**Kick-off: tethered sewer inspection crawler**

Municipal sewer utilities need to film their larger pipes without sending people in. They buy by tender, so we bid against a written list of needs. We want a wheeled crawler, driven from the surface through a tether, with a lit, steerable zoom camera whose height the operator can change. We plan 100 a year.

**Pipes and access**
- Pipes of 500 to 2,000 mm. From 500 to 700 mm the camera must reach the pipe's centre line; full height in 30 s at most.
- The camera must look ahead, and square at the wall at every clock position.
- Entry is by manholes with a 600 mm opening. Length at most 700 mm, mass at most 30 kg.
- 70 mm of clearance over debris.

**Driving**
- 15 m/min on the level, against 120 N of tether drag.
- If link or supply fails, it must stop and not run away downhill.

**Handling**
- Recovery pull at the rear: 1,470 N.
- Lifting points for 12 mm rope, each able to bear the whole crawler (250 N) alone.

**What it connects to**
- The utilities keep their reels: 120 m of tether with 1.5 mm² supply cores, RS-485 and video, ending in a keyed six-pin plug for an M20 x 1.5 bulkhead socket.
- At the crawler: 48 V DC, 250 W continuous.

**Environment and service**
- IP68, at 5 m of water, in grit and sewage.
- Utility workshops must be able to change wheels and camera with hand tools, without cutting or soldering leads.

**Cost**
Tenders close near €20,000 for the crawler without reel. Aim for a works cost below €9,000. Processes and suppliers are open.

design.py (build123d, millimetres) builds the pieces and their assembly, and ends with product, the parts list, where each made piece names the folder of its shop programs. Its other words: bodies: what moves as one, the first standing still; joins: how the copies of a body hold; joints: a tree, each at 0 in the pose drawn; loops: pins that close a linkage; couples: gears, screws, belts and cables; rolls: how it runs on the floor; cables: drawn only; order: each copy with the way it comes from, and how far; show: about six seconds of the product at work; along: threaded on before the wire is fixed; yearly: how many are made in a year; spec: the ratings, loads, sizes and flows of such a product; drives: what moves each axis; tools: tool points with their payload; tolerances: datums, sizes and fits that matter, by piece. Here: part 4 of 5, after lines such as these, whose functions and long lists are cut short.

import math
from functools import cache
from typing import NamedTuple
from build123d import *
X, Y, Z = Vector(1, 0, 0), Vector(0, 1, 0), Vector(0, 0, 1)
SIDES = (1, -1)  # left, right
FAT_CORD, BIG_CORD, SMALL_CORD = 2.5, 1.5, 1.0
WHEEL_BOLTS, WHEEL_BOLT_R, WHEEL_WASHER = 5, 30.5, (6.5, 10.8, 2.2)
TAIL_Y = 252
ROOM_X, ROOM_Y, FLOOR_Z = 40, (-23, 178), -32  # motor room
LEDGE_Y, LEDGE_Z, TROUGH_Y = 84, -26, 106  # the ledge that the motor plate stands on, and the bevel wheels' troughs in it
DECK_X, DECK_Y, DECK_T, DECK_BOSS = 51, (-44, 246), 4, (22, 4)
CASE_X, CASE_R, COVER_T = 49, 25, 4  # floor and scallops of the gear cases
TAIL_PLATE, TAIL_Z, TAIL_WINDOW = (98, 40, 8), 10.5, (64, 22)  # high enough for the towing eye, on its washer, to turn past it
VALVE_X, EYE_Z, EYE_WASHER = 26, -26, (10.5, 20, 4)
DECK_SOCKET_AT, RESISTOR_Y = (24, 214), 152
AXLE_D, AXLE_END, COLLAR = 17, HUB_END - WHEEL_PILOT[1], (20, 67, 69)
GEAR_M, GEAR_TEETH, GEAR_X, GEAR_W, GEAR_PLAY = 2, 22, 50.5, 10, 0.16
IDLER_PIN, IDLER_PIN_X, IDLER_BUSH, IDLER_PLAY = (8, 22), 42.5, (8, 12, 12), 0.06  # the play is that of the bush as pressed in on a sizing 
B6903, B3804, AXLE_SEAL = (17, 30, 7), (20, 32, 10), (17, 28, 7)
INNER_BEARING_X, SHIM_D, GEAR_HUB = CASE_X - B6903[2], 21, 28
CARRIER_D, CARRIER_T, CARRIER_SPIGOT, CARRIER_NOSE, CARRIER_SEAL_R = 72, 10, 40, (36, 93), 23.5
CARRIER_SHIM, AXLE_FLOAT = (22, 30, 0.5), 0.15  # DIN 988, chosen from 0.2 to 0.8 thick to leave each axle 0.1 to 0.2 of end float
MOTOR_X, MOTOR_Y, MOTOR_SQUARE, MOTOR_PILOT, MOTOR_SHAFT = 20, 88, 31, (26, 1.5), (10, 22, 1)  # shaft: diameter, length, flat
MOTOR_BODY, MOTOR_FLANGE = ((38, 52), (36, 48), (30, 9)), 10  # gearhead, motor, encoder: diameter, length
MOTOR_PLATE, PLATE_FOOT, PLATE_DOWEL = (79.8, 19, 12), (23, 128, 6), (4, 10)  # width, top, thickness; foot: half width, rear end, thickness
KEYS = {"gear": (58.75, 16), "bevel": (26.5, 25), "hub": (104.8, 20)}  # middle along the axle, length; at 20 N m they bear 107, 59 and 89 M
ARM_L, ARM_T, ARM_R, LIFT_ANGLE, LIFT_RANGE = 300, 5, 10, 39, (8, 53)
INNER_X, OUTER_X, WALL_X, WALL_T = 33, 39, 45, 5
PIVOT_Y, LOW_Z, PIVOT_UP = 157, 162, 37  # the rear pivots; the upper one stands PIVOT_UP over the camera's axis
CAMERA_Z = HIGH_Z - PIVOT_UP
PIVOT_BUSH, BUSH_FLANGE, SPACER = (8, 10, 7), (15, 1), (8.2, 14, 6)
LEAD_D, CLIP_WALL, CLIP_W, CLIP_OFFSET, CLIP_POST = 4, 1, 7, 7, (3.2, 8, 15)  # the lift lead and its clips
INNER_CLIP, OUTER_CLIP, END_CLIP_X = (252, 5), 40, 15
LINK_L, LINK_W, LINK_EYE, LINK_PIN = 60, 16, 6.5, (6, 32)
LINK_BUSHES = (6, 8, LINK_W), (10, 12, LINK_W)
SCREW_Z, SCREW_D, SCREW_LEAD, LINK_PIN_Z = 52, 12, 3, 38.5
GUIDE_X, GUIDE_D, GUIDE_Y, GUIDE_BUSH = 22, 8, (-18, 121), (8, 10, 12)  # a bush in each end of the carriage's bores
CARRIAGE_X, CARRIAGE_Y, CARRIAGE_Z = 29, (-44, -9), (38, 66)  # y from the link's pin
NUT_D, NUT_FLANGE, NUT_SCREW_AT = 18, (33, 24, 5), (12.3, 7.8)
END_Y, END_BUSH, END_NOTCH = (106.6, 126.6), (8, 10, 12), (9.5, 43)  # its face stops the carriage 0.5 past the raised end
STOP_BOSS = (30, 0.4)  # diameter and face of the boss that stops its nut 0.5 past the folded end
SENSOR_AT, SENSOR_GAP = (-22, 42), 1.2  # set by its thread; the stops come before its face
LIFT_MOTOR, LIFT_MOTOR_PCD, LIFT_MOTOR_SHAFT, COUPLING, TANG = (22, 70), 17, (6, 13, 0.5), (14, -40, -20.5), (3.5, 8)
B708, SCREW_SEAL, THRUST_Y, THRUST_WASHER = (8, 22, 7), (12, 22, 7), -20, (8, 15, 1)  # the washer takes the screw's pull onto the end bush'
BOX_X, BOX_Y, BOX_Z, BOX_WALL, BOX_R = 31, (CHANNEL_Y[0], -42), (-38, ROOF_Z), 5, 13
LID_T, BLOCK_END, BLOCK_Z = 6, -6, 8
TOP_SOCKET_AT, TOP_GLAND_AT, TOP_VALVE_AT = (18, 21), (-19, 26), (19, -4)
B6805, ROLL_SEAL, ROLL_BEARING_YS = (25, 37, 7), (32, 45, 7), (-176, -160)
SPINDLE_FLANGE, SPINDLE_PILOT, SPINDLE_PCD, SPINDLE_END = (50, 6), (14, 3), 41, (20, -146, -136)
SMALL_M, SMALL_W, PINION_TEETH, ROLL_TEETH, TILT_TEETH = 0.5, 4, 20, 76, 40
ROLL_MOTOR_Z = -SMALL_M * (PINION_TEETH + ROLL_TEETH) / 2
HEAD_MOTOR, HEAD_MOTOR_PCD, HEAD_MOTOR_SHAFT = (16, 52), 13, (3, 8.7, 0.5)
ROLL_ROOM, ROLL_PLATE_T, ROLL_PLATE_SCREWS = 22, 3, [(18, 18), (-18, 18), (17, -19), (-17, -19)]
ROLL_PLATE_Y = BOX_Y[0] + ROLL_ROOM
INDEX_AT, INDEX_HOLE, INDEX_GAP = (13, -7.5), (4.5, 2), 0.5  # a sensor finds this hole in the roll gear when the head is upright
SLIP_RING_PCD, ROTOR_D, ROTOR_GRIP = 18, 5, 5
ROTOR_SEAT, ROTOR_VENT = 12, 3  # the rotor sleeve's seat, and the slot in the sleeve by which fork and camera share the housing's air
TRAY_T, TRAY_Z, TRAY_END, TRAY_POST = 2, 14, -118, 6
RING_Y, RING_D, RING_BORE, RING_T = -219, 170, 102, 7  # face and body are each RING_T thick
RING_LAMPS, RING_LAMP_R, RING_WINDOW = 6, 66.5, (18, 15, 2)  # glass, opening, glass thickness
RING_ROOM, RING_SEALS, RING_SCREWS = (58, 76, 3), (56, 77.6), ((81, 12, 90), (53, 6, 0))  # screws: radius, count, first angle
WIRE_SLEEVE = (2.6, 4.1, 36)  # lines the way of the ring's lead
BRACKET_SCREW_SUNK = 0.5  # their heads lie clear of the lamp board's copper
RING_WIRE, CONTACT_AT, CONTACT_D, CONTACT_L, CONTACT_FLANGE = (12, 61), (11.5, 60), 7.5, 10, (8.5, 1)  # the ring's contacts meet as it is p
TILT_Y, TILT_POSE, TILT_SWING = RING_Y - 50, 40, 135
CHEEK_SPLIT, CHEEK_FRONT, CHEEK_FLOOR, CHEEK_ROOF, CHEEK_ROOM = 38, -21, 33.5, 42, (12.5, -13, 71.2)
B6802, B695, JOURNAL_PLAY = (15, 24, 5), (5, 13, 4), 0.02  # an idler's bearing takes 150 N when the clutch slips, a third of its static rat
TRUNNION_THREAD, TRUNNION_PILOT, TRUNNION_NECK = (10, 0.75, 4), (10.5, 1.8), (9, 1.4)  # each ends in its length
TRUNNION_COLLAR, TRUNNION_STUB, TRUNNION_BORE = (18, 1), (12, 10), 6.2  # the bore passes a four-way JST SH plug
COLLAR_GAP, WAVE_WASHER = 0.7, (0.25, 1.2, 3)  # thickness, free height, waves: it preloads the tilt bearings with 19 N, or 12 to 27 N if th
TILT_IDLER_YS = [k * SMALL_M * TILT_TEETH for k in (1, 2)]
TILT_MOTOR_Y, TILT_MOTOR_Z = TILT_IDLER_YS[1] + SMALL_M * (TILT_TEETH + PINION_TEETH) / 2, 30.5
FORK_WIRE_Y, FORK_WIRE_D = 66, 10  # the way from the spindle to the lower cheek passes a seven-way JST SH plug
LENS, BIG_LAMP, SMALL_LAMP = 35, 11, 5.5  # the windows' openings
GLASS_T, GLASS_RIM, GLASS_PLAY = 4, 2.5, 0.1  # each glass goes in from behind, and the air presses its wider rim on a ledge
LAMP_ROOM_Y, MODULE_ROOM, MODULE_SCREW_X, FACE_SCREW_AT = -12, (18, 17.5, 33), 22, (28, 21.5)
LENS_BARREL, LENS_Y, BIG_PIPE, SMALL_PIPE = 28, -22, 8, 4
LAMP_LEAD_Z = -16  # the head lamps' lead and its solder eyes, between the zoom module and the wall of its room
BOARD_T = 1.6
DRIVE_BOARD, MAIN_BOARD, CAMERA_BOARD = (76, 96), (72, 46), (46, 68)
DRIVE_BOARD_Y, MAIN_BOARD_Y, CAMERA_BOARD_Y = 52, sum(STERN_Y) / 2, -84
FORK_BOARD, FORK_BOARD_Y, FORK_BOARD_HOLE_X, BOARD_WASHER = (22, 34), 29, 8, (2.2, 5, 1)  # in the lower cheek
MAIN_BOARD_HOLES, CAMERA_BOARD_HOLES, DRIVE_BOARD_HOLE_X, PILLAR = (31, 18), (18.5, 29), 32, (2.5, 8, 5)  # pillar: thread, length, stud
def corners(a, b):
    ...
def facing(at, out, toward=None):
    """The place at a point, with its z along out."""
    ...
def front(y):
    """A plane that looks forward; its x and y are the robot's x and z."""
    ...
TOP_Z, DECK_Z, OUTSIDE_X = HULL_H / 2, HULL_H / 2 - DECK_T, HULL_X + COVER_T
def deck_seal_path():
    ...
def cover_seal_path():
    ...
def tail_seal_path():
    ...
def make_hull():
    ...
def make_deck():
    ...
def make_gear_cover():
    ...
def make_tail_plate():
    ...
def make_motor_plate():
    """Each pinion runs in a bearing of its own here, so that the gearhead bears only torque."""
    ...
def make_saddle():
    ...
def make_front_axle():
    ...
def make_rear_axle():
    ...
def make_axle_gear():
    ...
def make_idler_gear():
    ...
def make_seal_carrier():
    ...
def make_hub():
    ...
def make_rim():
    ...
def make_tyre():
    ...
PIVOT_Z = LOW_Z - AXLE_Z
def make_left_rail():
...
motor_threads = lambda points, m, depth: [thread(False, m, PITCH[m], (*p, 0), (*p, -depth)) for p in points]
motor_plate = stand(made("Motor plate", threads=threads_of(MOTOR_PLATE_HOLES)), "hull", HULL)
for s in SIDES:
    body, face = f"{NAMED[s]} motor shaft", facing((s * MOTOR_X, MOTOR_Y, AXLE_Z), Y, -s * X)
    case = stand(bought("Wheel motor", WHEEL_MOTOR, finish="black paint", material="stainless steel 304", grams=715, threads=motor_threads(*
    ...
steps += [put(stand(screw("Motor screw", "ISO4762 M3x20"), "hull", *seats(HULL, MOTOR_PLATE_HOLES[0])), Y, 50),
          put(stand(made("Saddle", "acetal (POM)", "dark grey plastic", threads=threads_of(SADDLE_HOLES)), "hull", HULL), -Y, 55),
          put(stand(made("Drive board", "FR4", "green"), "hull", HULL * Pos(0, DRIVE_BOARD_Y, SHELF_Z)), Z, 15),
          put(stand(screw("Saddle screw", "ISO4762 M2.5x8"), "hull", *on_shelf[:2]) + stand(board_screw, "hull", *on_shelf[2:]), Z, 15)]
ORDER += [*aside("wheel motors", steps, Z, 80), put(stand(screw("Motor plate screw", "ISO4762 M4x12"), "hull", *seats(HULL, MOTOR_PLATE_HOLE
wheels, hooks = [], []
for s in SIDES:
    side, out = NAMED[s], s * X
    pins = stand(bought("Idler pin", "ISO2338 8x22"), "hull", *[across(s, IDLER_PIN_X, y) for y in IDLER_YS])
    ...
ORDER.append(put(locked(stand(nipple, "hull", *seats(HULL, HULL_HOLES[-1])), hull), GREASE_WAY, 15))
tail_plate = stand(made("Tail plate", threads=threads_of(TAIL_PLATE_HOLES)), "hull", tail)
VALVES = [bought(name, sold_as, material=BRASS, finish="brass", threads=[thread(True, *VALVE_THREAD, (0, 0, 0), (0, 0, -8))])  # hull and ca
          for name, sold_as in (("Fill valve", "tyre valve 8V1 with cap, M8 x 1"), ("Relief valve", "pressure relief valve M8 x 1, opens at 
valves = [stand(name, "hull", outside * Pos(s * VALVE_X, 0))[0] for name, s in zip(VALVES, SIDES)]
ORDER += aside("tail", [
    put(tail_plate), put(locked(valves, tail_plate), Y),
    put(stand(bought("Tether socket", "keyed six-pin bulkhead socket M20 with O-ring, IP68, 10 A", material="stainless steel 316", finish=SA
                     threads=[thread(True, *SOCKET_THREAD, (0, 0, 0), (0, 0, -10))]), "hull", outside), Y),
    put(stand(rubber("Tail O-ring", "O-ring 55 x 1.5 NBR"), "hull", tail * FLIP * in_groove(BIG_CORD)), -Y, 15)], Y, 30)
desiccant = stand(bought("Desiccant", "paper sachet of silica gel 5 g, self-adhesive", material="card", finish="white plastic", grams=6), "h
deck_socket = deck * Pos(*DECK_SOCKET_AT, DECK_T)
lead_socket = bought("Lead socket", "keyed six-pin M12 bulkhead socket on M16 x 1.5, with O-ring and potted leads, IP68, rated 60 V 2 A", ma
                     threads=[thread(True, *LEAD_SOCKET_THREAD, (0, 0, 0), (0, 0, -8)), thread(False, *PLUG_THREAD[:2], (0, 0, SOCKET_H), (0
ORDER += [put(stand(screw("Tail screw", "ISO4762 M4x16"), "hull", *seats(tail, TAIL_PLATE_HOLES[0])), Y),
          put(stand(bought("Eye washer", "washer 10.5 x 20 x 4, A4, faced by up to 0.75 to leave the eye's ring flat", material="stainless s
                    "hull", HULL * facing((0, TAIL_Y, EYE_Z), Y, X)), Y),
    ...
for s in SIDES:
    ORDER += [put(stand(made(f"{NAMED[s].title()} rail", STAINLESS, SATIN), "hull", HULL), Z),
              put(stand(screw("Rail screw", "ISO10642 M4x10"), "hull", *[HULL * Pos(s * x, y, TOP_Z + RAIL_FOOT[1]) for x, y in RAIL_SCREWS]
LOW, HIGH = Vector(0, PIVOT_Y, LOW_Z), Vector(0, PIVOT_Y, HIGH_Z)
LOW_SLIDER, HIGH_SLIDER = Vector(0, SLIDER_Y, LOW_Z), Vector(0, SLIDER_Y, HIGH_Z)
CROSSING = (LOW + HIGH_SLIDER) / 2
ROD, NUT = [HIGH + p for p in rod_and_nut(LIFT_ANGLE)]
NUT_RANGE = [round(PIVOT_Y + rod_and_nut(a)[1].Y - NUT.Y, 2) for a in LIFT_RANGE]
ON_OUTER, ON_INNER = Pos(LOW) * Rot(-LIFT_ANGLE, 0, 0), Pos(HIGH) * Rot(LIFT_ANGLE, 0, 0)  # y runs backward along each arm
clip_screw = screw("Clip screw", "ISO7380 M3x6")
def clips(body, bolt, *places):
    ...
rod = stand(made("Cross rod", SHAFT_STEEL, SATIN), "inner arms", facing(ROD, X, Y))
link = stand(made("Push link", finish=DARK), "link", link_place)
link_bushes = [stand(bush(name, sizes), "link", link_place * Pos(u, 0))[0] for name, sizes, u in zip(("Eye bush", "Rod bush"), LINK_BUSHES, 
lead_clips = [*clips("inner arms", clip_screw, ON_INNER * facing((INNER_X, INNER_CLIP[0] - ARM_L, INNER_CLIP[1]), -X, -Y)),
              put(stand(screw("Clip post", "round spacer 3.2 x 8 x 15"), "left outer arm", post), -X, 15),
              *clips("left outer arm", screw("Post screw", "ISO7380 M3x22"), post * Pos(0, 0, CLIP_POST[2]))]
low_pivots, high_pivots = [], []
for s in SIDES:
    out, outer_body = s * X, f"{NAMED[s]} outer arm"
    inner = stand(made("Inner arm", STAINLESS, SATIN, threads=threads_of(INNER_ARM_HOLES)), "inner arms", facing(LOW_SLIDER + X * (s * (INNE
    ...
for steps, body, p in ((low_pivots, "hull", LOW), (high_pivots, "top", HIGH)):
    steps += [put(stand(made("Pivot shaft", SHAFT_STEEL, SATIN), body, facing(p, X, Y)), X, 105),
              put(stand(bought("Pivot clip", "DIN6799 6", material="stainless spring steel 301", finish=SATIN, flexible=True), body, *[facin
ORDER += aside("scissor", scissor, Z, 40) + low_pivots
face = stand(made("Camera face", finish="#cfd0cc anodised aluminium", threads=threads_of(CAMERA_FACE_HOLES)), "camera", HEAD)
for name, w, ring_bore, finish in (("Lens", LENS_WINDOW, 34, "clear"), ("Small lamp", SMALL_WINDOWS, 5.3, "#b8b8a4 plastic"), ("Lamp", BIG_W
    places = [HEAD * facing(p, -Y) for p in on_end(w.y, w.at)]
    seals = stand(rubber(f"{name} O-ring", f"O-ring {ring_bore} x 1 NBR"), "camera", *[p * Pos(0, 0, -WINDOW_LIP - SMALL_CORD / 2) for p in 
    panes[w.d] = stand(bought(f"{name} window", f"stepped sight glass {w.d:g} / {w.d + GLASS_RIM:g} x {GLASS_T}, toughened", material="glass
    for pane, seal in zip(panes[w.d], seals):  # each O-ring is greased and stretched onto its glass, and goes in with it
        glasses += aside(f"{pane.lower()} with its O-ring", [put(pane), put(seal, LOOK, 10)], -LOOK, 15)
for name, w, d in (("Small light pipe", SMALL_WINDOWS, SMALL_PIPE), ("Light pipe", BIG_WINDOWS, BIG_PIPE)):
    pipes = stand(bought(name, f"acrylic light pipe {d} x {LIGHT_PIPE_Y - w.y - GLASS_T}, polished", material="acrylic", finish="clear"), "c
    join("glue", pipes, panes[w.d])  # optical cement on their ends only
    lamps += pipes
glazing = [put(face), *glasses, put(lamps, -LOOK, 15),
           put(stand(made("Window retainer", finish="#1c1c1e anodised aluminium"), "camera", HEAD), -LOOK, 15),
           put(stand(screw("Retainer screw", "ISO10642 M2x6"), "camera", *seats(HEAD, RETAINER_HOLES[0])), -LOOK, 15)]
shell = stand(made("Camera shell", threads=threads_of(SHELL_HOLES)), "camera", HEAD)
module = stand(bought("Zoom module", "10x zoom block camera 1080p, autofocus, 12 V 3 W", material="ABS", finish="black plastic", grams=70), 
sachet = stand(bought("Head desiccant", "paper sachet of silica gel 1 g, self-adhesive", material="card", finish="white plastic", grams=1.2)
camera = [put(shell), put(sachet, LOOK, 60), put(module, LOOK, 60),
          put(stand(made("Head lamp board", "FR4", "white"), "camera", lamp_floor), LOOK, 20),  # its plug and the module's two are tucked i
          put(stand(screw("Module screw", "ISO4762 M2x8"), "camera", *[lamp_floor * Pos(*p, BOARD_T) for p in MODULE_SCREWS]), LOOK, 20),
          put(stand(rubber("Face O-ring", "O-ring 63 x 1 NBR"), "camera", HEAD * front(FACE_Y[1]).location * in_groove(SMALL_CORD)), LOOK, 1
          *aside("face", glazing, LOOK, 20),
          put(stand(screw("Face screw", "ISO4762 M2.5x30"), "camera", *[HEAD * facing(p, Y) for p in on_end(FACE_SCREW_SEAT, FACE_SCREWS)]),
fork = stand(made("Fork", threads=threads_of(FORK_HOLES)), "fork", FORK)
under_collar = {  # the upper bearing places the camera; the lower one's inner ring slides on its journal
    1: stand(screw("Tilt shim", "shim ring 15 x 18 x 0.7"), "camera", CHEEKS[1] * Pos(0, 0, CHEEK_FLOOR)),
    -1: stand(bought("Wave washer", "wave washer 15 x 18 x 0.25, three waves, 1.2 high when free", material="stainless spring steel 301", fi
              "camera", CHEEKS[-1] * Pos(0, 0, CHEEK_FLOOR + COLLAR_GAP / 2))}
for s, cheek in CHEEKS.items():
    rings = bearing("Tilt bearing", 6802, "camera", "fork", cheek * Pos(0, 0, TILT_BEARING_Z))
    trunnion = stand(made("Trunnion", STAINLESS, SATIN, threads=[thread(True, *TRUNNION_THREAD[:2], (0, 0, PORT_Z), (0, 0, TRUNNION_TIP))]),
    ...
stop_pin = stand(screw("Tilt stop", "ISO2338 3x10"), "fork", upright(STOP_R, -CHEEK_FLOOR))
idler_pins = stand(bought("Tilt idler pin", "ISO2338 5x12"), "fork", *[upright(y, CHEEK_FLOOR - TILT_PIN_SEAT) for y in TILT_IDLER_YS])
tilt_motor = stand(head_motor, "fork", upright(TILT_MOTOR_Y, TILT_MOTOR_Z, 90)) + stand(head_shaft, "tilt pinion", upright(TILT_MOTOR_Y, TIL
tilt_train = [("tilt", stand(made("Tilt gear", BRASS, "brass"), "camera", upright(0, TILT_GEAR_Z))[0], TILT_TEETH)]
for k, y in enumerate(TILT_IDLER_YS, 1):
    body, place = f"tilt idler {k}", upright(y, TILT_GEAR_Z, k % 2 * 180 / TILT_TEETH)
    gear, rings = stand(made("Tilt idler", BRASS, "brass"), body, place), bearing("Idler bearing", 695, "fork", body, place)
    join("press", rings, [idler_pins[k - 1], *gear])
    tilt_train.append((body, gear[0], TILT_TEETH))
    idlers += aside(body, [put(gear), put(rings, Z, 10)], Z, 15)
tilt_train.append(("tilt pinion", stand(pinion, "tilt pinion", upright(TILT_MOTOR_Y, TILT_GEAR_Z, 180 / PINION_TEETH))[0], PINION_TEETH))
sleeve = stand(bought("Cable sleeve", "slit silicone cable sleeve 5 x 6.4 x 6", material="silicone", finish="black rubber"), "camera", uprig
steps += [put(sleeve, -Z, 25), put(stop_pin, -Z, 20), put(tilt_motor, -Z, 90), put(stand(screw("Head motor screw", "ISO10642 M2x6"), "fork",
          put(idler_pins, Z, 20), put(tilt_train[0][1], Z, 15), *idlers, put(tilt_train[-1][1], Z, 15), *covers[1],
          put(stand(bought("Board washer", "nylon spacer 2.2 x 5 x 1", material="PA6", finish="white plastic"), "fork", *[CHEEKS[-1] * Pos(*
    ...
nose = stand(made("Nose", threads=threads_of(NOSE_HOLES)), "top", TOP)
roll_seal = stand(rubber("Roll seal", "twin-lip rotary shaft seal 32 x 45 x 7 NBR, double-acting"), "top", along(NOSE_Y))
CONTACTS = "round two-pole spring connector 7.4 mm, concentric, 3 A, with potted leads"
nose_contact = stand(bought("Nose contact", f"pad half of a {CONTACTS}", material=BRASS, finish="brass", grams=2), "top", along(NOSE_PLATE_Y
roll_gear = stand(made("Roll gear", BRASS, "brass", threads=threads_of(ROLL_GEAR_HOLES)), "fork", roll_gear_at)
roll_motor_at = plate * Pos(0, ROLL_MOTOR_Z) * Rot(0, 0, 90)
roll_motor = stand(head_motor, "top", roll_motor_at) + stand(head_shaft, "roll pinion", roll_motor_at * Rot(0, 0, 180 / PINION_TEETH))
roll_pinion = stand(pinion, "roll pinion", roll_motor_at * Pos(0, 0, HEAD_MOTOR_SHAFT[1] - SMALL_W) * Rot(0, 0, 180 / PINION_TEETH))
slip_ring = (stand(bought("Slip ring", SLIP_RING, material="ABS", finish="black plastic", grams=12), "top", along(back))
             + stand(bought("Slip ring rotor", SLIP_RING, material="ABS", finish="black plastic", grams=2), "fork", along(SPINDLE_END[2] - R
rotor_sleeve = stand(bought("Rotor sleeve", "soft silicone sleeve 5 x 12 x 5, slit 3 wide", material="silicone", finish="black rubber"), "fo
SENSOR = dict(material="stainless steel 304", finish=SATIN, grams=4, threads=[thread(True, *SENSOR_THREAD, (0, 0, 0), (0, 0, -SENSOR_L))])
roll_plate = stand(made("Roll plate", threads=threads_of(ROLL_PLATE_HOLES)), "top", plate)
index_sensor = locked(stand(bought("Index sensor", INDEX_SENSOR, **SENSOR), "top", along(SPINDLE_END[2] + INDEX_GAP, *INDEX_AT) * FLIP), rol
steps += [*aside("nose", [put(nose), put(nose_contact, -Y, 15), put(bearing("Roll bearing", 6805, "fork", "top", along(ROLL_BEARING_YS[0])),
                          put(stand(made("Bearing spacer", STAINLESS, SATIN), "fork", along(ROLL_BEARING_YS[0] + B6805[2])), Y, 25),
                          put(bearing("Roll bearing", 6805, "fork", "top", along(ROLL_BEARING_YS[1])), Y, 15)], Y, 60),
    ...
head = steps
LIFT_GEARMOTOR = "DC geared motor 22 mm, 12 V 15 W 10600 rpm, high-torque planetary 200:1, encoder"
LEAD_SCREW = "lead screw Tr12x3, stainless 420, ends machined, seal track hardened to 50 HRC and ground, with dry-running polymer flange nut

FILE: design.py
block = stand(made("Lift block", threads=threads_of(LIFT_BLOCK_HOLES)), "top", TOP)
screw_seal = stand(rubber("Screw seal", "twin-lip rotary shaft seal 12 x 22 x 7 NBR, double-acting"), "top", along(STOP_BOSS[1] - 1 - SCREW_SEAL[2], 0, SCREW_Z))
join("press", screw_seal, block)
sensor = bought("Limit sensor", "inductive sensor M5 x 0.5, 1.5 mm on all metals, IP68, 12 V", **SENSOR)
valves = [stand(name, "top", along(BOX_Y[1] + LID_T, *p))[0] for name, p in zip(VALVES, TOP_VALVES)]
top_socket = along(BLOCK_END, *TOP_SOCKET_AT)
SENSOR_TIPS = [NUT.Y + end + face + way * SENSOR_GAP for end, face, way in zip(NUT_RANGE, CARRIAGE_Y, (-1, 1))]
slide = TOP * Pos(0, NUT.Y, 0)
carriage = stand(made("Carriage", finish="#4a4e60 anodised aluminium", threads=threads_of(CARRIAGE_HOLES)), "carriage", slide)
guide_bushes = stand(bush("Guide bush", GUIDE_BUSH), "carriage", *[along(NUT.Y + y, *p) for y in (CARRIAGE_Y[0], CARRIAGE_Y[1] - GUIDE_BUSH[2]) for p in GUIDES])
join("press", guide_bushes, carriage)
nut_at = slide * front(CARRIAGE_Y[0]).location * Pos(0, SCREW_Z)
end_block = stand(made("End block", threads=threads_of(END_BLOCK_HOLES)), "top", TOP)
end_bush = stand(bush("End bush", END_BUSH, True), "top", along(END_Y[0] - BUSH_FLANGE[1], 0, SCREW_Z))
join("press", end_bush, end_block)
tray = stand(made("Motor tray", "aluminium 5052-H32"), "top", TOP)

posts = stand(bought("Board post", f"STANDOFF M3x{TRAY_T + TRAY_POST}"), "top", *[TOP * Pos(*p, TRAY_Z) for p in CAMERA_BOARD_SCREWS])
join("press", posts, tray)
lift_motor_at, shelf = along(BOX_Y[1] - TRAY_T, 0, SCREW_Z, -Z), TOP * Pos(0, CAMERA_BOARD_Y, TRAY_Z + TRAY_T + TRAY_POST)
coupling_at = along(COUPLING[1], 0, SCREW_Z)
lift_drive = [
    put(block), put(bearing("Thrust bearing", "angular contact ball bearing 708A, 8 x 22 x 7", "lift screw", "top", along(THRUST_Y, 0, SCREW_Z)), Y, 25), put(screw_seal, Y, 20),
    put(stand(bought("Gland", "GLAND M12", finish="nickel"), "top", along(BLOCK_END, *TOP_GLAND_AT)) + stand(lead_socket, "top", top_socket), Y, 15), put(locked(valves, block), Y, 15),
    put(locked(stand(sensor, "top", along(SENSOR_TIPS[0], *SENSOR_AT)), block), Y, 35),
    put(stand(bought("Lead screw", LEAD_SCREW, material=SHAFT_STEEL, finish=SATIN), "lift screw", along(0, 0, SCREW_Z)), Y, 35),
    put(stand(made("Guide rod", SHAFT_STEEL, SATIN), "top", *[along(GUIDE_Y[0], *p) for p in GUIDES]), Y, 30),
    *aside("carriage", [put(carriage), put(guide_bushes[:2], -Y, 20), put(guide_bushes[2:], Y, 30),
                        put(stand(bought("Lead nut", LEAD_SCREW, material="acetal (POM)", finish="dark grey plastic"), "carriage", nut_at), -Y, 40),
                        put(stand(screw("Nut screw", "ISO10642 M3x12"), "carriage", *[nut_at * Pos(*p, NUT_FLANGE[2]) for p in corners(*NUT_SCREW_AT)]), -Y, 20)], Y, 100),
    put(stand(screw("Thrust washer", "hardened stainless shim washer 8 x 15 x 1"), "lift screw", along(WASHER_Y, 0, SCREW_Z)), Y, 20),
    *aside("end block", [put(end_block), put(end_bush, -Y, 15), put(stand(sensor, "top", along(SENSOR_TIPS[1], *SENSOR_AT) * FLIP), Y, 40),
                         put(stand(screw("Sensor nut", "ISO4035 M5x0.5"), "top", along(END_Y[0], *SENSOR_AT) * FLIP), -Y, 20),
                         *clips("top", clip_screw, TOP * facing(END_CLIP, -Z, -Y))], Y, 35),
    *aside("tray", [put(tray), put(posts, -Z, 15), put(stand(made("Camera board", "FR4", "green"), "top", shelf), Z, 15),
                    put(stand(screw("Camera board screw", "ISO4762 M3x6"), "top", *[shelf * Pos(*p, BOARD_T) for p in corners(*CAMERA_BOARD_HOLES)]), Z, 15),
                    put(stand(bought("Lift motor", LIFT_GEARMOTOR, material="stainless steel 304", finish="steel", grams=135, threads=motor_threads(*LIFT_MOTOR_THREADS)), "top", lift_motor_at)
                        + stand(bought("Lift motor shaft", LIFT_GEARMOTOR, material="steel C45", finish="steel"), "lift screw", along(BOX_Y[1] - TRAY_T, 0, SCREW_Z)), -Y, 20),
                    put(stand("Small screw", "top", *[along(BOX_Y[1], *p) for p in LIFT_MOTOR_SCREWS]), Y, 20),
                    put(stand(made("Coupling", STAINLESS, SATIN, threads=threads_of(COUPLING_HOLES)), "lift screw", coupling_at), Y, 20),
                    put(stand(screw("Coupling set screw", "ISO4026 M4x4"), "lift screw", coupling_at * facing((LIFT_MOTOR_SHAFT[0] / 2 - LIFT_MOTOR_SHAFT[2] + 4, 0, COUPLING_SCREW), X)), X, 15)], -Y, 30),
    put(stand("Tray screw", "top", *[along(BOX_Y[1] - TRAY_T, *p) * FLIP for p in TRAY_SCREWS]), -Y, 15)]

locked(["Coupling set screw-1"], ["Coupling-1"])

box_seal, lid_screw = rubber("Housing O-ring", "O-ring 92 x 1.5 NBR"), screw("Lid screw", "ISO10642 M3x12")
ORDER += aside("camera unit", [
    put(stand(made("Camera housing", threads=threads_of(HOUSING_HOLES)), "top", TOP)),
    put(stand("Desiccant", "top", TOP * facing((BOX_WALL - BOX_X, -68, -2), X, Y)), Y, 60),
    put(stand(box_seal, "top", TOP * front(BOX_Y[0]).location * in_groove(BIG_CORD)), -Y, 10), *aside("head", head, -Y, 90),
    put(stand(lid_screw, "top", *seats(TOP, NOSE_HOLES[0])), -Y, 20),
    put(stand(box_seal, "top", along(BOX_Y[1], toward=-X) * in_groove(BIG_CORD)), Y, 10),
    *aside("lift drive", lift_drive, Y, 85),  # the head's leads reach out of the rear mouth, and are plugged before the board slides in
    put(stand(lid_screw, "top", *seats(TOP, LIFT_BLOCK_HOLES[0])) + stand(screw("Block screw", "ISO4762 M3x12"), "top", *[along(BOX_Y[1] + LID_T, *p) for p in LID_SCREWS[1::2]]), Y, 180)], Z, 130)
join("glue", ["Desiccant-2"], ["Camera housing-1"])
link_pin = stand(screw("Link pin", "ISO2338 6x32"), "carriage", facing(NUT - X * EAR_X, X))
join("press", link_pin, carriage)
ORDER += [put(link_pin, X, 40), put(stand(made("Channel", "aluminium 6063-T6"), "top", TOP), Z, 60),
          put(stand(screw("Roof screw", "ISO10642 M4x12"), "top", *seats(TOP, CHANNEL_HOLES[1])), Z, 20), *high_pivots]
for name, body, socket in (("Angled plug", "hull", deck_socket * Rot(0, 0, -90)), ("Straight plug", "top", top_socket)):
    plug = bought(name, f"{name.lower()} M12, six pins, IP68, rated 60 V 2 A, moulded on the ready-made lift lead", material="TPU", finish="black plastic", grams=16,
                  threads=[thread(True, *PLUG_THREAD[:2], (0, 0, 0), (0, 0, -PLUG_THREAD[2]))])
    ORDER.append(put(stand(plug, body, socket * Pos(0, 0, SOCKET_H)), Plane(socket).z_dir, 12))

# ---- Lamp ring
ring = TOP * front(RING_Y + RING_T).location
ring_body = stand(made("Ring body", threads=threads_of(RING_BODY_HOLES)), "top", ring)
ring_face = stand(made("Ring face"), "top", ring)
ring_board = stand(made("Ring lamp board", "FR4", "white"), "top", ring * Pos(0, 0, -RING_ROOM[2]))
ring_panes = stand(bought("Ring window", "toughened glass disc 18 x 2", material="glass", finish="white plastic"), "top", *seats(ring, RING_FACE_HOLES[0], RING_WINDOW[2]))
join("glue", ring_panes, ring_face)  # bedded in sealant: the ring holds no air pressure, and the water presses them on their ledges
join("glue", ring_board, ring_body)  # heat-conducting tape: the ring is the lamps' heat sink
bracket = stand(made("Ring bracket", threads=threads_of(RING_BRACKET_HOLES)), "top", TOP)
ring_contact = stand(bought("Ring contact", f"pin half of a {CONTACTS}", material=BRASS, finish="brass", grams=3), "top", along(NOSE_PLATE_Y, *CONTACT_AT))
join("glue", ring_contact, bracket)
wire_sleeve = stand(bought("Wire sleeve", "silicone cable sleeve 2.6 x 4.1, cut to 36", material="silicone", finish="black rubber"), "top", along(RING_BACK_Y - RING_FLOOR, *RING_WIRE))
join("press", wire_sleeve, ring_body + bracket)
ORDER += [*aside("ring", [
    put(bracket), put(ring_contact, Y, 60), put(stand(rubber("Wire O-ring", "ORING 9x2.5"), "top", along(NOSE_PLATE_Y, *CONTACT_AT) * in_groove(FAT_CORD)), Y, 60),
    put(stand(rubber("Bracket O-ring", "O-ring 41 x 1.5 NBR"), "top", TOP * front(RING_BACK_Y).location * in_groove(BIG_CORD)), -Y, 10), put(ring_body, -Y, 15),
    put(stand(screw("Bracket screw", "ISO10642 M5x12"), "top", *seats(ring, RING_BODY_HOLES[2], -BRACKET_SCREW_SUNK)), -Y, 20), put(wire_sleeve, -Y, 45), put(ring_board, -Y, 15),
    put(stand(rubber("Inner ring O-ring", "ORING 111x1"), "top", ring * in_groove(SMALL_CORD)) + stand(rubber("Outer ring O-ring", "ORING 154.2x1"), "top", ring * in_groove(SMALL_CORD)), -Y, 10),
    *aside("ring face", [put(ring_face), put(ring_panes, -Y, 10)], -Y, 15),
    put(stand(screw("Outer ring screw", "ISO4762 M2.5x10"), "top", *seats(ring, RING_FACE_HOLES[1]))
        + stand(screw("Inner ring screw", "ISO4762 M2x10"), "top", *seats(ring, RING_FACE_HOLES[2])), -Y, 20)], -Y, 210),
    put(stand(screw("Hump screw", "ISO4762 M4x16"), "top", *seats(TOP, RING_BRACKET_HOLES[3])), Z, 30), *hooks, *wheels]

# ---- Joints of the lift and the head
CROSS = Vector(0, TILT_Y, CAMERA_Z)
hinge("crossing", "left outer arm", "inner arms", CROSSING + X * OUTER_X, X)
hinge("top pivot", "inner arms", "top", HIGH, X)
JOINTS.append({"name": "lift", "type": "slide", "on": "top", "moves": "carriage", "at": [0, NUT.Y, CAMERA_Z + SCREW_Z], "axis": list(Y), "range": NUT_RANGE})
hinge("link", "carriage", "link", NUT, X)
hinge("lift screw", "top", "lift screw", (0, THRUST_Y, CAMERA_Z + SCREW_Z), Y)
couple("lift screw", "lift", -360 / SCREW_LEAD, ["Lead screw-1", "Lead nut-1"], unit=True)
hinge("camera roll", "top", "fork", (0, ROLL_BEARING_YS[0], CAMERA_Z), Y)
hinge("roll pinion", "top", "roll pinion", roll_motor_at.position, Y)
couple("roll pinion", "camera roll", -ROLL_TEETH / PINION_TEETH, roll_pinion + roll_gear)
hinge("tilt", "fork", "camera", CROSS, Z, range=[-TILT_SWING - TILT_POSE, TILT_SWING - TILT_POSE])
for (drive, driver, teeth), (name, copy, own), y in zip(tilt_train, tilt_train[1:], [*TILT_IDLER_YS, TILT_MOTOR_Y]):
    hinge(name, "fork", name, CROSS + Vector(0, y, CHEEK_FLOOR), Z)
    couple(name, drive, -teeth / own, [copy, driver])
LOOPS = [{"between": ["hull", "inner arms"], "type": "slot", "along": list(Y), "at": list(LOW_SLIDER + X * WALL_X), "axis": list(X)},
         {"between": ["top", "left outer arm"], "type": "slot", "along": list(Y), "at": list(HIGH_SLIDER + X * WALL_X), "axis": list(X)},
         {"between": ["right outer arm", "inner arms"], "at": list(CROSSING - X * OUTER_X), "axis": list(X)},
         {"between": ["link", "inner arms"], "at": list(ROD), "axis": list(X)}]

# ================================================================ Cables

def run(body, frame, *points):
    """Points of a cable on one body, each (x, y, z, heading) in a frame."""
    return [[body, list((frame * Pos(*p[:3])).position), list((frame * Pos(Vector(p[3]).normalized())).position - frame.position)] for p in points]


def cable(d, finish, *runs):
    return {"d": d, "finish": finish, "through": [p for points in runs for p in points]}


OVER_MAIN, OVER_DRIVE, OVER_CAMERA_BOARD, UNDER_TRAY = -8, 26.5, 28, 8
IN_CLIP = LEAD_D / 2 + CLIP_WALL
LEAD_X, POST_X = INNER_X - IN_CLIP, OUTER_X - CLIP_POST[2] - IN_CLIP
DRIVE_FRONT, DRIVE_BACK = [DRIVE_BOARD_Y + s * DRIVE_BOARD[1] / 2 for s in (-1, 1)]
ENCODER_Y = MOTOR_Y - sum(length for _, length in MOTOR_BODY) + 4
FORK_BOARD_ENDS, FORK_PLUG_Z, UNDER_COVER = [FORK_BOARD_Y + s * FORK_BOARD[1] / 2 for s in (-1, 1)], -37.8, 1.1 - CHEEK_ROOF
(SOCKET_X, SOCKET_Z), (GLAND_X, GLAND_Z) = TOP_SOCKET_AT, TOP_GLAND_AT


def round_tray(x):
    """From under the tray, round its front edge and back over the board."""
    return [(x, TRAY_END + 3, UNDER_TRAY, -Y), (x, TRAY_END - 6, UNDER_TRAY + 9, Z), (x, TRAY_END - 6, UNDER_TRAY + 13, Z), (x, TRAY_END + 3, UNDER_TRAY + 22, Y)]


def in_clip(x, y, z, way):
    return [(x, y + end * way * CLIP_W / 2, z, way * Y) for end in (-1, 1)]


def through_trunnion(x, socket_x):
    """From the fork board's front edge, under the cheek's cover and up the lower trunnion."""
    return run("fork", FORK, (socket_x, FORK_BOARD_ENDS[0] + 2, UNDER_COVER + 0.9, (-0.08 * socket_x, -1, -0.15)), (x, 4.4, UNDER_COVER, -Y), (x, -0.8, UNDER_COVER + 5.2, Z))


# 48 V, 5.2 A (7.2 A for moments): the reel's supply, which trips above that > its stop button and contactor, which cut every drive > tether > socket > main board.
#   Tether, socket and the drives' plugs bear all that the reel gives; the board's 7 A fuse backs up its trip
# 48 V, 2 x 2 A (2 x 3 A peak): main board > drive board > a three-phase bridge with gate drivers for each wheel motor; Hall sensors and encoder return in a lead beside it
#   Above 52 V the drive board's chopper turns what the motors give back into heat in the brake resistor. Unless a controller holds its relay open, the relay shorts
#   that motor's windings: a stopped or dead crawler only creeps on a slope, and when it is hauled back its tyres slide at about 150 N
# 48 V, 1 A (1.2 A peak): main board > fast 1.6 A fuse > deck socket > lift lead > top socket > camera board. Commands go by RS-485 and the video by a pair of its own, in the same leads and the tether
#   The main board isolates the tether's two pairs from all boards: RS-485 by an isolated transceiver with a converter of its own, video by a transformer
#   The lift lead's M12 sockets and plugs are of the 60 V grade: the common six-pin ones bear only 30 V
# 3.3 V, 0.2 A on the main and camera boards, each by its own converter: controller, line driver, pressure sensor, and the main board's tilt sensor
# 12 V, 0.3 A on the drive board: gate drivers, relays, chopper, and 5 V for its controllers and the motors' sensors
# 12 V, 3.6 A (4.5 A peak): the camera board's converter > H-bridges of the lift (1.3 A, 2 A at most), roll and tilt motors (0.2 A each), whose encoders return in their leads;
#   both limit sensors and the roll's index sensor; the switches of the lamp ring (1.3 A) and the head lamps (0.3 A); the zoom module (0.25 A). Tilt motor, head lamps and
#   zoom module are plugged to the fork board, behind the slip ring. The tilt is homed on its stop pin. The lead screw locks itself, and the gearheads hold the camera
#   Each supply that leaves the housing has a fast fuse on the camera board: lamp ring 2 A, slip ring 1 A, each limit sensor 0.25 A
# Leads end in the keyed plugs that the boards carry; at the lamp boards they are soldered. The plugs on the leads inside aren't drawn
CABLES = [
    cable(4, "black rubber", run("hull", HULL, (0, TAIL_Y - 8, TAIL_Z, -Y), (0, 234, TAIL_Z, -Y), (0, 221, TAIL_Z - 13, -Z), (0, 221, OVER_MAIN, -Z))),  # tether socket to main board
    cable(4, "red plastic", run("hull", HULL, (0, 189, OVER_MAIN, Z), (0, 189, OVER_DRIVE - 13, Z), (0, 176, OVER_DRIVE, -Y), (0, DRIVE_BACK, OVER_DRIVE, -Y))),  # main board to drive board, high between the bevel wheels
    cable(2, "white plastic", run("hull", HULL, (0, RESISTOR_Y + RESISTOR[1] - 3.2, LEDGE_Z + 2, Y), (0, 167, LEDGE_Z + 2, Y), (-1, 174, LEDGE_Z + 9, Z), (-8, 174, OVER_DRIVE - 7, Z), (-9, 167, OVER_DRIVE, -Y),
                                  (-15, DRIVE_BACK, OVER_DRIVE, -Y))),  # brake resistor
    *[cable(3, "black rubber", run("hull", HULL, (s * 24, ENCODER_Y, 14.4, Z), (s * 24, ENCODER_Y, OVER_DRIVE - 10, Z), (s * 24, ENCODER_Y + 10, OVER_DRIVE, Y), (s * 24, DRIVE_FRONT, OVER_DRIVE, Y))) for s in SIDES],  # wheel motors' phases
    *[cable(2, "grey plastic", run("hull", HULL, (s * 12, ENCODER_Y, 12.7, Z), (s * 12, ENCODER_Y, OVER_DRIVE - 8, Z), (s * 12, ENCODER_Y + 7, OVER_DRIVE - 1, Y), (s * 10, DRIVE_FRONT, OVER_DRIVE - 1, Y))) for s in SIDES],  # their Hall sensors and encoders
    cable(LEAD_D, "grey plastic", run("hull", HULL, (*DECK_SOCKET_AT, DECK_Z - DECK_BOSS[1], -Z), (24, 201.5, 15, -Y), (11.5, 189, 15, -X), (1.8, 193.6, 15, (-0.65, 0.76, 0)),
                                      (-11.5, 210.5, 15, (-0.65, 0.76, 0)), (-20, 221, 1, -Z), (-20, 221, OVER_MAIN, -Z))),  # deck socket to main board, with slack to lift the deck
    cable(LEAD_D, "grey plastic",  # lift lead: clipped to each left arm, with a loop over the deck, one behind the crossing and one round the upper pivot
          run("hull", HULL, (DECK_SOCKET_AT[0] - PLUG_ARM[1], DECK_SOCKET_AT[1], TOP_Z + SOCKET_H + PLUG_ARM[0], -X), (-30, 189, PIVOT_Z + 12, (0, -1, -0.15)), (-6, PIVOT_Y + 5, PIVOT_Z + 9, (1, -0.3, 0.1))),
          run("left outer arm", ON_OUTER, *in_clip(POST_X, -OUTER_CLIP, CLIP_OFFSET, -1), (POST_X, -88, 0, (0.05, -1, 0))),
          run("inner arms", ON_INNER, (LEAD_X - 1, -96, 2, (0.05, 1, 0.15)), *in_clip(LEAD_X, INNER_CLIP[0] - ARM_L, INNER_CLIP[1] - CLIP_OFFSET, 1), (LEAD_X, -16, -15, (0, 1, -0.75))),
          run("top", TOP, (29, PIVOT_Y + 20, PIVOT_UP - 18, (-0.2, 0.9, 0.4)), (22, PIVOT_Y + 32, PIVOT_UP - 2, (-0.5, 0, 1)), (15, PIVOT_Y + 13, PIVOT_UP + 13, -Y),
              *in_clip(END_CLIP[0] + CLIP_OFFSET, END_CLIP[1], END_CLIP[2] - IN_CLIP, -1), (SOCKET_X, BLOCK_END + SOCKET_H + PLUG_L, SOCKET_Z, -Y))),
    cable(LEAD_D, "grey plastic", run("top", TOP, (SOCKET_X, BLOCK_END - 8, SOCKET_Z, -Y), (SOCKET_X - 0.5, BOX_Y[1] + 2, SOCKET_Z + 2.5, (-0.2, -1, 0.45)), (11, BOX_Y[1] - 11, OVER_CAMERA_BOARD + 3, (-0.8, -1, 0.5)))),  # top socket to camera board
    cable(3, "black rubber", run("top", TOP, (SENSOR_AT[0], SENSOR_TIPS[1] + SENSOR_L, SENSOR_AT[1], Y), (SENSOR_AT[0], END_Y[1] + 2, SENSOR_AT[1], Y), (-16.2, END_Y[1] + 11.3, 35, (4, 0, -5)), (-10.4, END_Y[1] + 2, 28, -Y),
                                   (GLAND_X, BLOCK_END + 24, GLAND_Z, -Y), (GLAND_X, BOX_Y[1] + 4, GLAND_Z, -Y), (-11, BOX_Y[1] - 12, OVER_CAMERA_BOARD + 1, (1.1, -1, 0.3)))),  # upper limit sensor
    cable(2, "black rubber", run("top", TOP, (SENSOR_AT[0], SENSOR_TIPS[0] - SENSOR_L, SENSOR_AT[1], -Y), (SENSOR_AT[0], BOX_Y[1] - 3, SENSOR_AT[1], -Y), (-19, -72, OVER_CAMERA_BOARD, (0, -1, -1)))),  # lower limit sensor
    cable(2.5, "red plastic", run("top", TOP, (0, BOX_Y[1] - TRAY_T - LIFT_MOTOR[1], 48, -Y), (-3, TRAY_END - 7, 39.2, (-0.3, 0, -1)), (-6, TRAY_END + 3, OVER_CAMERA_BOARD + 2.5, Y))),  # lift motor
    cable(2, "red plastic", run("top", TOP, (0, -79, ROLL_MOTOR_Z, Y), (0, -66, ROLL_MOTOR_Z, Y), (5, -56, ROLL_MOTOR_Z + 9, (5, 0, 9)), (10, -66, ROLL_MOTOR_Z + 18, (0, -1, 0.2)), *round_tray(8))),  # roll motor
    cable(2, "black rubber", run("top", TOP, (INDEX_AT[0], SPINDLE_END[2] + INDEX_GAP + SENSOR_L, INDEX_AT[1], Y), (19, -76, INDEX_AT[1], Y), (20, -68, 0, Z), (20, -76, UNDER_TRAY, -Y), *round_tray(18),
                                 (19, TRAY_END + 13, OVER_CAMERA_BOARD + 1, Y))),  # index sensor

    cable(2.5, "blue plastic", run("top", TOP, (0, ROLL_PLATE_Y + ROLL_PLATE_T + 20, 0, Y), (-1, -78, UNDER_TRAY, Y), (-9.5, -69.5, UNDER_TRAY, -X), (-18, -78, UNDER_TRAY, -Y), *round_tray(-16),
                                   (-19, TRAY_END + 28, OVER_CAMERA_BOARD + 1, Y))),  # slip ring
    cable(2.5, "white plastic", run("top", TOP, (18.5, -93, OVER_CAMERA_BOARD + 2, (0, 1, 1)), (19, -62, 36, Y), (19, -53, 45, Z), (18, -62, 54, -Y), (CONTACT_AT[0] + 3, -122, 57, -Y), (CONTACT_AT[0], BOX_Y[0], CONTACT_AT[1], -Y))),  # nose contact
    cable(2.5, "white plastic", run("top", TOP, (RING_WIRE[0], NOSE_PLATE_Y - CONTACT_L - 0.5, RING_WIRE[1], -Y), (RING_WIRE[0], RING_BACK_Y - RING_FLOOR - BOARD_T, RING_WIRE[1], -Y))),  # ring contact to ring lamp board
    cable(2.5, "blue plastic", run("fork", FORK, (0, SPINDLE_END[2] - ROTOR_GRIP - TILT_Y, 0, -Y), (0, FORK_WIRE_Y + 10, 0, -Y), (0, FORK_WIRE_Y + 1, -9, -Z), (0, FORK_WIRE_Y + 1, FORK_PLUG_Z + 9, -Z),
                                   (1, FORK_WIRE_Y - 8, FORK_PLUG_Z, (0.2, -1, 0)), (4, FORK_BOARD_ENDS[1], FORK_PLUG_Z, -Y))),  # slip ring's rotor to fork board
    cable(1.5, "red plastic", run("fork", FORK, (-3, TILT_MOTOR_Y, TILT_MOTOR_Z - HEAD_MOTOR[1], -Z), (-3, TILT_MOTOR_Y, UNDER_COVER + 6, -Z), (-3, TILT_MOTOR_Y - 6, UNDER_COVER, -Y),
                                  (-1, FORK_BOARD_Y + 11, UNDER_COVER + 0.5, (0.2, -1, 0.15)), (0, FORK_BOARD_Y + 1, FORK_PLUG_Z, -Y))),  # tilt motor to fork board
    cable(1.5, "blue plastic", through_trunnion(0.8, 4), run("camera", HEAD, (0.8, 0, -20, Z), (0.8, 0, -14, Z))),  # fork board to zoom module
    cable(1.5, "white plastic", through_trunnion(-0.8, -6), run("camera", HEAD, (-0.8, 0, -21, Z), (-0.8, -5, LAMP_LEAD_Z, -Y), (-0.8, LAMP_ROOM_Y, LAMP_LEAD_Z, -Y))),  # fork board to head lamps
]

if __name__ == "__main__":
    assembly = Compound(children=[
        AT["Hull"][0] * make_hull(),  # Hull-1
        *[p * make_dowel(*PLATE_DOWEL) for p in AT["Plate dowel"]],  # Plate dowel
        AT["Brake resistor"][0] * make_brake_resistor(),  # Brake resistor-1
        AT["Drive board"][0] * make_drive_board(),  # Drive board-1
        *[p * make_cap_screw(2.5, 5) for p in AT["Board screw"]],  # Board screw
        AT["Motor plate"][0] * make_motor_plate(),  # Motor plate-1
        *[p * make_wheel_motor() for p in AT["Wheel motor"]],  # Wheel motor
        *[p * make_motor_shaft(*MOTOR_SHAFT) for p in AT["Wheel motor shaft"]],  # Wheel motor shaft
        *[p * make_bevel_pinion() for p in AT["Bevel pinion"]],  # Bevel pinion
        *[p * make_inner_ring(*B3804) for p in AT["Pinion bearing inner ring"]],  # Pinion bearing inner ring
        *[p * make_outer_ring(*B3804) for p in AT["Pinion bearing outer ring"]],  # Pinion bearing outer ring
        AT["Saddle"][0] * make_saddle(),  # Saddle-1
        *[p * make_cap_screw(2.5, 8) for p in AT["Saddle screw"]],  # Saddle screw
        *[p * make_cap_screw(3, 20) for p in AT["Motor screw"]],  # Motor screw
        *[p * make_cap_screw(4, 12) for p in AT["Motor plate screw"]],  # Motor plate screw
        *[p * make_dowel(*IDLER_PIN) for p in AT["Idler pin"]],  # Idler pin
        *[p * make_front_axle() for p in AT["Front axle"]],  # Front axle
        *[p * make_axle_gear() for p in AT["Axle gear"]],  # Axle gear
        *[p * make_key(KEYS["gear"][1]) for p in AT["Gear key"]],  # Gear key
        *[p * make_sleeve(AXLE_D, SHIM_D, GEAR_X - CASE_X, 0.1) for p in AT["Gear shim"]],  # Gear shim
        *[p * make_inner_ring(*B6903) for p in AT["Inner bearing inner ring"]],  # Inner bearing inner ring
        *[p * make_outer_ring(*B6903) for p in AT["Inner bearing outer ring"]],  # Inner bearing outer ring
        *[p * make_seal_carrier() for p in AT["Seal carrier"]],  # Seal carrier
        *[p * make_sleeve(CARRIER_SHIM[0], CARRIER_SHIM[1] - 0.1, CARRIER_SHIM[2]) for p in AT["Carrier shim"]],  # Carrier shim
        *[p * make_lip_seal(*AXLE_SEAL) for p in AT["Axle seal"]],  # Axle seal
        *[p * make_inner_ring(*B6903) for p in AT["Outer bearing inner ring"]],  # Outer bearing inner ring
        *[p * make_outer_ring(*B6903) for p in AT["Outer bearing outer ring"]],  # Outer bearing outer ring
        *[p * make_o_ring(2 * CARRIER_SEAL_R - BIG_CORD, BIG_CORD) for p in AT["Carrier O-ring"]],  # Carrier O-ring
        *[p * make_cap_screw(4, 16) for p in AT["Carrier screw"]],  # Carrier screw
        *[p * make_key(KEYS["hub"][1]) for p in AT["Hub key"]],  # Hub key
        *[p * make_hub() for p in AT["Hub"]],  # Hub
        *[p * make_tyre() for p in AT["Tyre"]],  # Tyre
        *[p * make_rim() for p in AT["Rim"]],  # Rim
        *[p * make_sunk_screw(5, 20) for p in AT["Rim screw"]],  # Rim screw
        *[p * make_sleeve(*WHEEL_WASHER) for p in AT["Wheel washer"]],  # Wheel washer
        *[p * make_cap_screw(6, 20) for p in AT["Wheel screw"]],  # Wheel screw
        *[p * make_rear_axle() for p in AT["Rear axle"]],  # Rear axle
        *[p * make_sleeve(AXLE_D, SHIM_D, INNER_BEARING_X - ROOM_X, 0.1) for p in AT["Bevel shim"]],  # Bevel shim
        *[p * make_key(KEYS["bevel"][1]) for p in AT["Bevel key"]],  # Bevel key
        *[p * make_bevel_wheel() for p in AT["Bevel wheel"]],  # Bevel wheel
        *[p * make_e_clip(12) for p in AT["Axle clip"]],  # Axle clip
        *[p * make_bush(*IDLER_BUSH, IDLER_PLAY) for p in AT["Idler bush"]],  # Idler bush
        *[p * make_idler_gear() for p in AT["Idler gear"]],  # Idler gear
        *[p * make_gear_cover() for p in AT["Gear cover"]],  # Gear cover
        *[p * make_cord(cover_seal_path(), BIG_CORD) for p in AT["Gear cover O-ring"]],  # Gear cover O-ring
        *[p * make_button_screw(4, 10) for p in AT["Cover screw"]],  # Cover screw
        *[p * make_hook() for p in AT["Hook"]],  # Hook
        *[p * make_button_screw(4, 16) for p in AT["Hook screw"]],  # Hook screw
        *[p * make_grease_nipple() for p in AT["Grease nipple"]],  # Grease nipple
        AT["Tail plate"][0] * make_tail_plate(),  # Tail plate-1
        AT["Tether socket"][0] * make_tether_socket(),  # Tether socket-1
        *[p * make_fill_valve() for p in AT["Fill valve"]],  # Fill valve
        *[p * make_relief_valve() for p in AT["Relief valve"]],  # Relief valve
        AT["Tail O-ring"][0] * make_cord(tail_seal_path(), BIG_CORD),  # Tail O-ring-1
        *[p * make_desiccant(40, 10, 16) for p in AT["Desiccant"]],  # Desiccant
        *[p * make_cap_screw(4, 16) for p in AT["Tail screw"]],  # Tail screw
        AT["Eye washer"][0] * make_sleeve(*EYE_WASHER),  # Eye washer-1
        AT["Towing eye"][0] * make_eye_bolt(),  # Towing eye-1
        AT["Deck O-ring"][0] * make_cord(deck_seal_path(), BIG_CORD),  # Deck O-ring-1
        AT["Deck"][0] * make_deck(),  # Deck-1
        AT["Main board"][0] * make_main_board(),  # Main board-1
        AT["Gland"][0] * make_gland(),  # Gland-1
        *[p * make_lead_socket() for p in AT["Lead socket"]],  # Lead socket
        AT["Angled plug"][0] * make_angled_plug(),  # Angled plug-1
        AT["Straight plug"][0] * make_straight_plug(),  # Straight plug-1
        *[p * make_sunk_screw(3, 10) for p in AT["Deck screw"]],  # Deck screw
        AT["Left rail"][0] * make_left_rail(),  # Left rail-1
        *[p * make_sunk_screw(4, 10) for p in AT["Rail screw"]],  # Rail screw
        AT["Right rail"][0] * make_right_rail(),  # Right rail-1
        AT["Cross rod"][0] * make_cross_rod(),  # Cross rod-1
        AT["Push link"][0] * make_push_link(),  # Push link-1
        AT["Eye bush"][0] * make_bush(*LINK_BUSHES[0]),  # Eye bush-1
        AT["Rod bush"][0] * make_bush(*LINK_BUSHES[1]),  # Rod bush-1
        *[p * make_inner_arm() for p in AT["Inner arm"]],  # Inner arm
        *[p * make_outer_arm() for p in AT["Outer arm"]],  # Outer arm
        *[p * make_flanged_bush(*PIVOT_BUSH) for p in AT["Pivot bush"]],  # Pivot bush
        *[p * make_pivot_sleeve() for p in AT["Pivot sleeve"]],  # Pivot sleeve
        *[p * make_flanged_screw(5, 12) for p in AT["Pivot screw"]],  # Pivot screw
        *[p * make_slider_foot() for p in AT["Slider foot"]],  # Slider foot
        *[p * make_button_screw(5, 18) for p in AT["Slider screw"]],  # Slider screw
        *[p * make_spacer() for p in AT["Spacer"]],  # Spacer
        *[p * make_pivot_shaft() for p in AT["Pivot shaft"]],  # Pivot shaft
        *[p * make_e_clip(6) for p in AT["Pivot clip"]],  # Pivot clip
        *[p * make_cable_clip() for p in AT["Cable clip"]],  # Cable clip
        *[p * make_button_screw(3, 6) for p in AT["Clip screw"]],  # Clip screw
        AT["Clip post"][0] * make_sleeve(*CLIP_POST),  # Clip post-1
        AT["Post screw"][0] * make_button_screw(3, 22),  # Post screw-1
        AT["Camera face"][0] * make_camera_face(),  # Camera face-1
        AT["Lens window"][0] * make_stepped_glass(LENS),  # Lens window-1
        *[p * make_stepped_glass(SMALL_LAMP) for p in AT["Small lamp window"]],  # Small lamp window
        *[p * make_stepped_glass(BIG_LAMP) for p in AT["Lamp window"]],  # Lamp window
        AT["Lens O-ring"][0] * make_o_ring(LENS - GLASS_PLAY, SMALL_CORD),  # Lens O-ring-1
        *[p * make_o_ring(SMALL_LAMP - GLASS_PLAY, SMALL_CORD) for p in AT["Small lamp O-ring"]],  # Small lamp O-ring
        *[p * make_o_ring(BIG_LAMP - GLASS_PLAY, SMALL_CORD) for p in AT["Lamp O-ring"]],  # Lamp O-ring
        *[p * make_light_pipe(SMALL_PIPE, SMALL_WINDOWS) for p in AT["Small light pipe"]],  # Small light pipe
        *[p * make_light_pipe(BIG_PIPE, BIG_WINDOWS) for p in AT["Light pipe"]],  # Light pipe
        AT["Window retainer"][0] * make_window_retainer(),  # Window retainer-1
        *[p * make_sunk_screw(2, 6) for p in AT["Retainer screw"]],  # Retainer screw
        AT["Head desiccant"][0] * make_desiccant(22, 18, 3),  # Head desiccant-1
        AT["Camera shell"][0] * make_camera_shell(),  # Camera shell-1
        AT["Zoom module"][0] * make_zoom_module(),  # Zoom module-1
        AT["Head lamp board"][0] * make_head_lamp_board(),  # Head lamp board-1
        *[p * make_cap_screw(2, 8) for p in AT["Module screw"]],  # Module screw
        AT["Face O-ring"][0] * make_cord(lamp_room(2), SMALL_CORD),  # Face O-ring-1
        *[p * make_cap_screw(2.5, 30) for p in AT["Face screw"]],  # Face screw
        AT["Fork"][0] * make_fork(),  # Fork-1
        *[p * make_inner_ring(*B6802) for p in AT["Tilt bearing inner ring"]],  # Tilt bearing inner ring
        *[p * make_outer_ring(*B6802) for p in AT["Tilt bearing outer ring"]],  # Tilt bearing outer ring
        *[p * make_trunnion() for p in AT["Trunnion"]],  # Trunnion
        *[p * make_o_ring(TRUNNION_NECK[0], SMALL_CORD) for p in AT["Port O-ring"]],  # Port O-ring
        *[p * make_o_ring(B6802[0], BIG_CORD) for p in AT["Trunnion O-ring"]],  # Trunnion O-ring
        *[p * make_cord(cheek_room(2), SMALL_CORD) for p in AT["Cheek O-ring"]],  # Cheek O-ring
        *[p * make_cheek_cover() for p in AT["Cheek cover"]],  # Cheek cover
        *[p * make_cap_screw(2.5, 8) for p in AT["Cheek screw"]],  # Cheek screw
        AT["Tilt stop"][0] * make_dowel(*STOP_PIN),  # Tilt stop-1
        *[p * make_dowel(*TILT_PIN) for p in AT["Tilt idler pin"]],  # Tilt idler pin
        *[p * make_head_motor() for p in AT["Head motor"]],  # Head motor
        *[p * make_motor_shaft(*HEAD_MOTOR_SHAFT) for p in AT["Head motor shaft"]],  # Head motor shaft
        AT["Tilt gear"][0] * make_tilt_gear(),  # Tilt gear-1
        *[p * make_tilt_idler() for p in AT["Tilt idler"]],  # Tilt idler
        *[p * make_inner_ring(*B695) for p in AT["Idler bearing inner ring"]],  # Idler bearing inner ring
        *[p * make_outer_ring(*B695) for p in AT["Idler bearing outer ring"]],  # Idler bearing outer ring
        *[p * make_pinion() for p in AT["Pinion"]],  # Pinion

        AT["Tilt shim"][0] * make_sleeve(B6802[0], TRUNNION_COLLAR[0], COLLAR_GAP, 0.1),  # Tilt shim-1
        AT["Wave washer"][0] * make_wave_washer(B6802[0], TRUNNION_COLLAR[0]),  # Wave washer-1
        AT["Cable sleeve"][0] * make_slit_sleeve(5, TRUNNION_BORE + 0.2, 6, 0.3),  # Cable sleeve-1
        *[p * make_sleeve(*BOARD_WASHER) for p in AT["Board washer"]],  # Board washer
        AT["Fork board"][0] * make_fork_board(),  # Fork board-1
        *[p * make_cap_screw(2, 6) for p in AT["Fork board screw"]],  # Fork board screw
        *[p * make_sunk_screw(2, 6) for p in AT["Head motor screw"]],  # Head motor screw
        AT["Spindle O-ring"][0] * make_o_ring(FORK_SEAL_D - SMALL_CORD, SMALL_CORD),  # Spindle O-ring-1
        AT["Spindle"][0] * make_spindle(),  # Spindle-1
        *[p * make_sunk_screw(3, 12) for p in AT["Spindle screw"]],  # Spindle screw
        AT["Nose"][0] * make_nose(),  # Nose-1
        AT["Roll seal"][0] * make_twin_seal(*ROLL_SEAL),  # Roll seal-1
        AT["Nose contact"][0] * make_nose_contact(),  # Nose contact-1
        AT["Roll gear"][0] * make_roll_gear(),  # Roll gear-1
        AT["Slip ring"][0] * make_slip_ring(),  # Slip ring-1
        AT["Slip ring rotor"][0] * make_turned((ROTOR_D, 19.9)),  # Slip ring rotor-1
        AT["Rotor sleeve"][0] * make_slit_sleeve(ROTOR_D - 0.2, ROTOR_SEAT + 0.2, ROTOR_GRIP, ROTOR_VENT),  # Rotor sleeve-1
        AT["Index sensor"][0] * make_limit_sensor(),  # Index sensor-1
        *[p * make_inner_ring(*B6805) for p in AT["Roll bearing inner ring"]],  # Roll bearing inner ring
        *[p * make_outer_ring(*B6805) for p in AT["Roll bearing outer ring"]],  # Roll bearing outer ring
        AT["Bearing spacer"][0] * make_bearing_spacer(),  # Bearing spacer-1
        AT["Lock nut"][0] * make_lock_nut(),  # Lock nut-1
        AT["Gear set screw"][0] * make_set_screw(3, 4),  # Gear set screw-1
        *[p * make_pillar() for p in AT["Pillar"]],  # Pillar
        AT["Roll plate"][0] * make_roll_plate(),  # Roll plate-1
        *[p * make_cap_screw(3, 30) for p in AT["Roll plate screw"]],  # Roll plate screw
        *[p * make_sunk_screw(2, 6) for p in AT["Roll motor screw"]],  # Roll motor screw
        *[p * make_cap_screw(2, 5) for p in AT["Small screw"]],  # Small screw
        *[p * make_cap_screw(3, 8) for p in AT["Tray screw"]],  # Tray screw
        AT["Lift block"][0] * make_lift_block(),  # Lift block-1
        AT["Screw seal"][0] * make_twin_seal(*SCREW_SEAL),  # Screw seal-1
        AT["Carriage"][0] * make_carriage(),  # Carriage-1
        *[p * make_bush(*GUIDE_BUSH) for p in AT["Guide bush"]],  # Guide bush
        AT["End block"][0] * make_end_block(),  # End block-1
        AT["End bush"][0] * make_flanged_bush(*END_BUSH),  # End bush-1
        AT["Thrust washer"][0] * make_sleeve(*THRUST_WASHER, 0.05),  # Thrust washer-1
        AT["Motor tray"][0] * make_motor_tray(),  # Motor tray-1
        *[p * make_sleeve(3, POST_D, TRAY_T + TRAY_POST) for p in AT["Board post"]],  # Board post
        AT["Thrust bearing inner ring"][0] * make_inner_ring(*B708),  # Thrust bearing inner ring-1
        AT["Thrust bearing outer ring"][0] * make_outer_ring(*B708),  # Thrust bearing outer ring-1
        *[p * make_limit_sensor() for p in AT["Limit sensor"]],  # Limit sensor
        AT["Lead screw"][0] * make_lead_screw(),  # Lead screw-1
        *[p * make_guide_rod() for p in AT["Guide rod"]],  # Guide rod
        AT["Lead nut"][0] * make_lead_nut(),  # Lead nut-1
        *[p * make_sunk_screw(3, 12) for p in AT["Nut screw"]],  # Nut screw
        AT["Sensor nut"][0] * make_sensor_nut(),  # Sensor nut-1
        AT["Camera board"][0] * make_camera_board(),  # Camera board-1
        *[p * make_cap_screw(3, 6) for p in AT["Camera board screw"]],  # Camera board screw
        AT["Lift motor"][0] * make_lift_motor(),  # Lift motor-1
        AT["Lift motor shaft"][0] * make_motor_shaft(*LIFT_MOTOR_SHAFT),  # Lift motor shaft-1
        AT["Coupling"][0] * make_coupling(),  # Coupling-1
        AT["Coupling set screw"][0] * make_set_screw(4, 4),  # Coupling set screw-1
        AT["Camera housing"][0] * make_camera_housing(),  # Camera housing-1
        *[p * make_cord(box_outline(BOX_WALL / 2), BIG_CORD) for p in AT["Housing O-ring"]],  # Housing O-ring
        *[p * make_sunk_screw(3, 12) for p in AT["Lid screw"]],  # Lid screw
        *[p * make_cap_screw(3, 12) for p in AT["Block screw"]],  # Block screw
        AT["Link pin"][0] * make_dowel(*LINK_PIN),  # Link pin-1
        AT["Channel"][0] * make_channel(),  # Channel-1
        *[p * make_sunk_screw(4, 12) for p in AT["Roof screw"]],  # Roof screw
        AT["Ring body"][0] * make_ring_body(),  # Ring body-1
        AT["Ring face"][0] * make_ring_face(),  # Ring face-1
        AT["Ring lamp board"][0] * make_ring_lamp_board(),  # Ring lamp board-1
        *[p * make_glass(RING_WINDOW) for p in AT["Ring window"]],  # Ring window
        AT["Ring bracket"][0] * make_ring_bracket(),  # Ring bracket-1
        AT["Ring contact"][0] * make_ring_contact(),  # Ring contact-1
        AT["Wire sleeve"][0] * make_sleeve(*WIRE_SLEEVE),  # Wire sleeve-1
        AT["Wire O-ring"][0] * make_o_ring(9, FAT_CORD),  # Wire O-ring-1
        AT["Bracket O-ring"][0] * make_cord(bracket_seal_path(), BIG_CORD),  # Bracket O-ring-1
        *[p * make_sunk_screw(5, 12) for p in AT["Bracket screw"]],  # Bracket screw
        AT["Inner ring O-ring"][0] * make_o_ring(2 * RING_SEALS[0] - SMALL_CORD, SMALL_CORD),  # Inner ring O-ring-1
        AT["Outer ring O-ring"][0] * make_o_ring(2 * RING_SEALS[1] - SMALL_CORD, SMALL_CORD),  # Outer ring O-ring-1
        *[p * make_cap_screw(2.5, 10) for p in AT["Outer ring screw"]],  # Outer ring screw
        *[p * make_cap_screw(2, 10) for p in AT["Inner ring screw"]],  # Inner ring screw
        *[p * make_cap_screw(4, 16) for p in AT["Hump screw"]],  # Hump screw
    ])
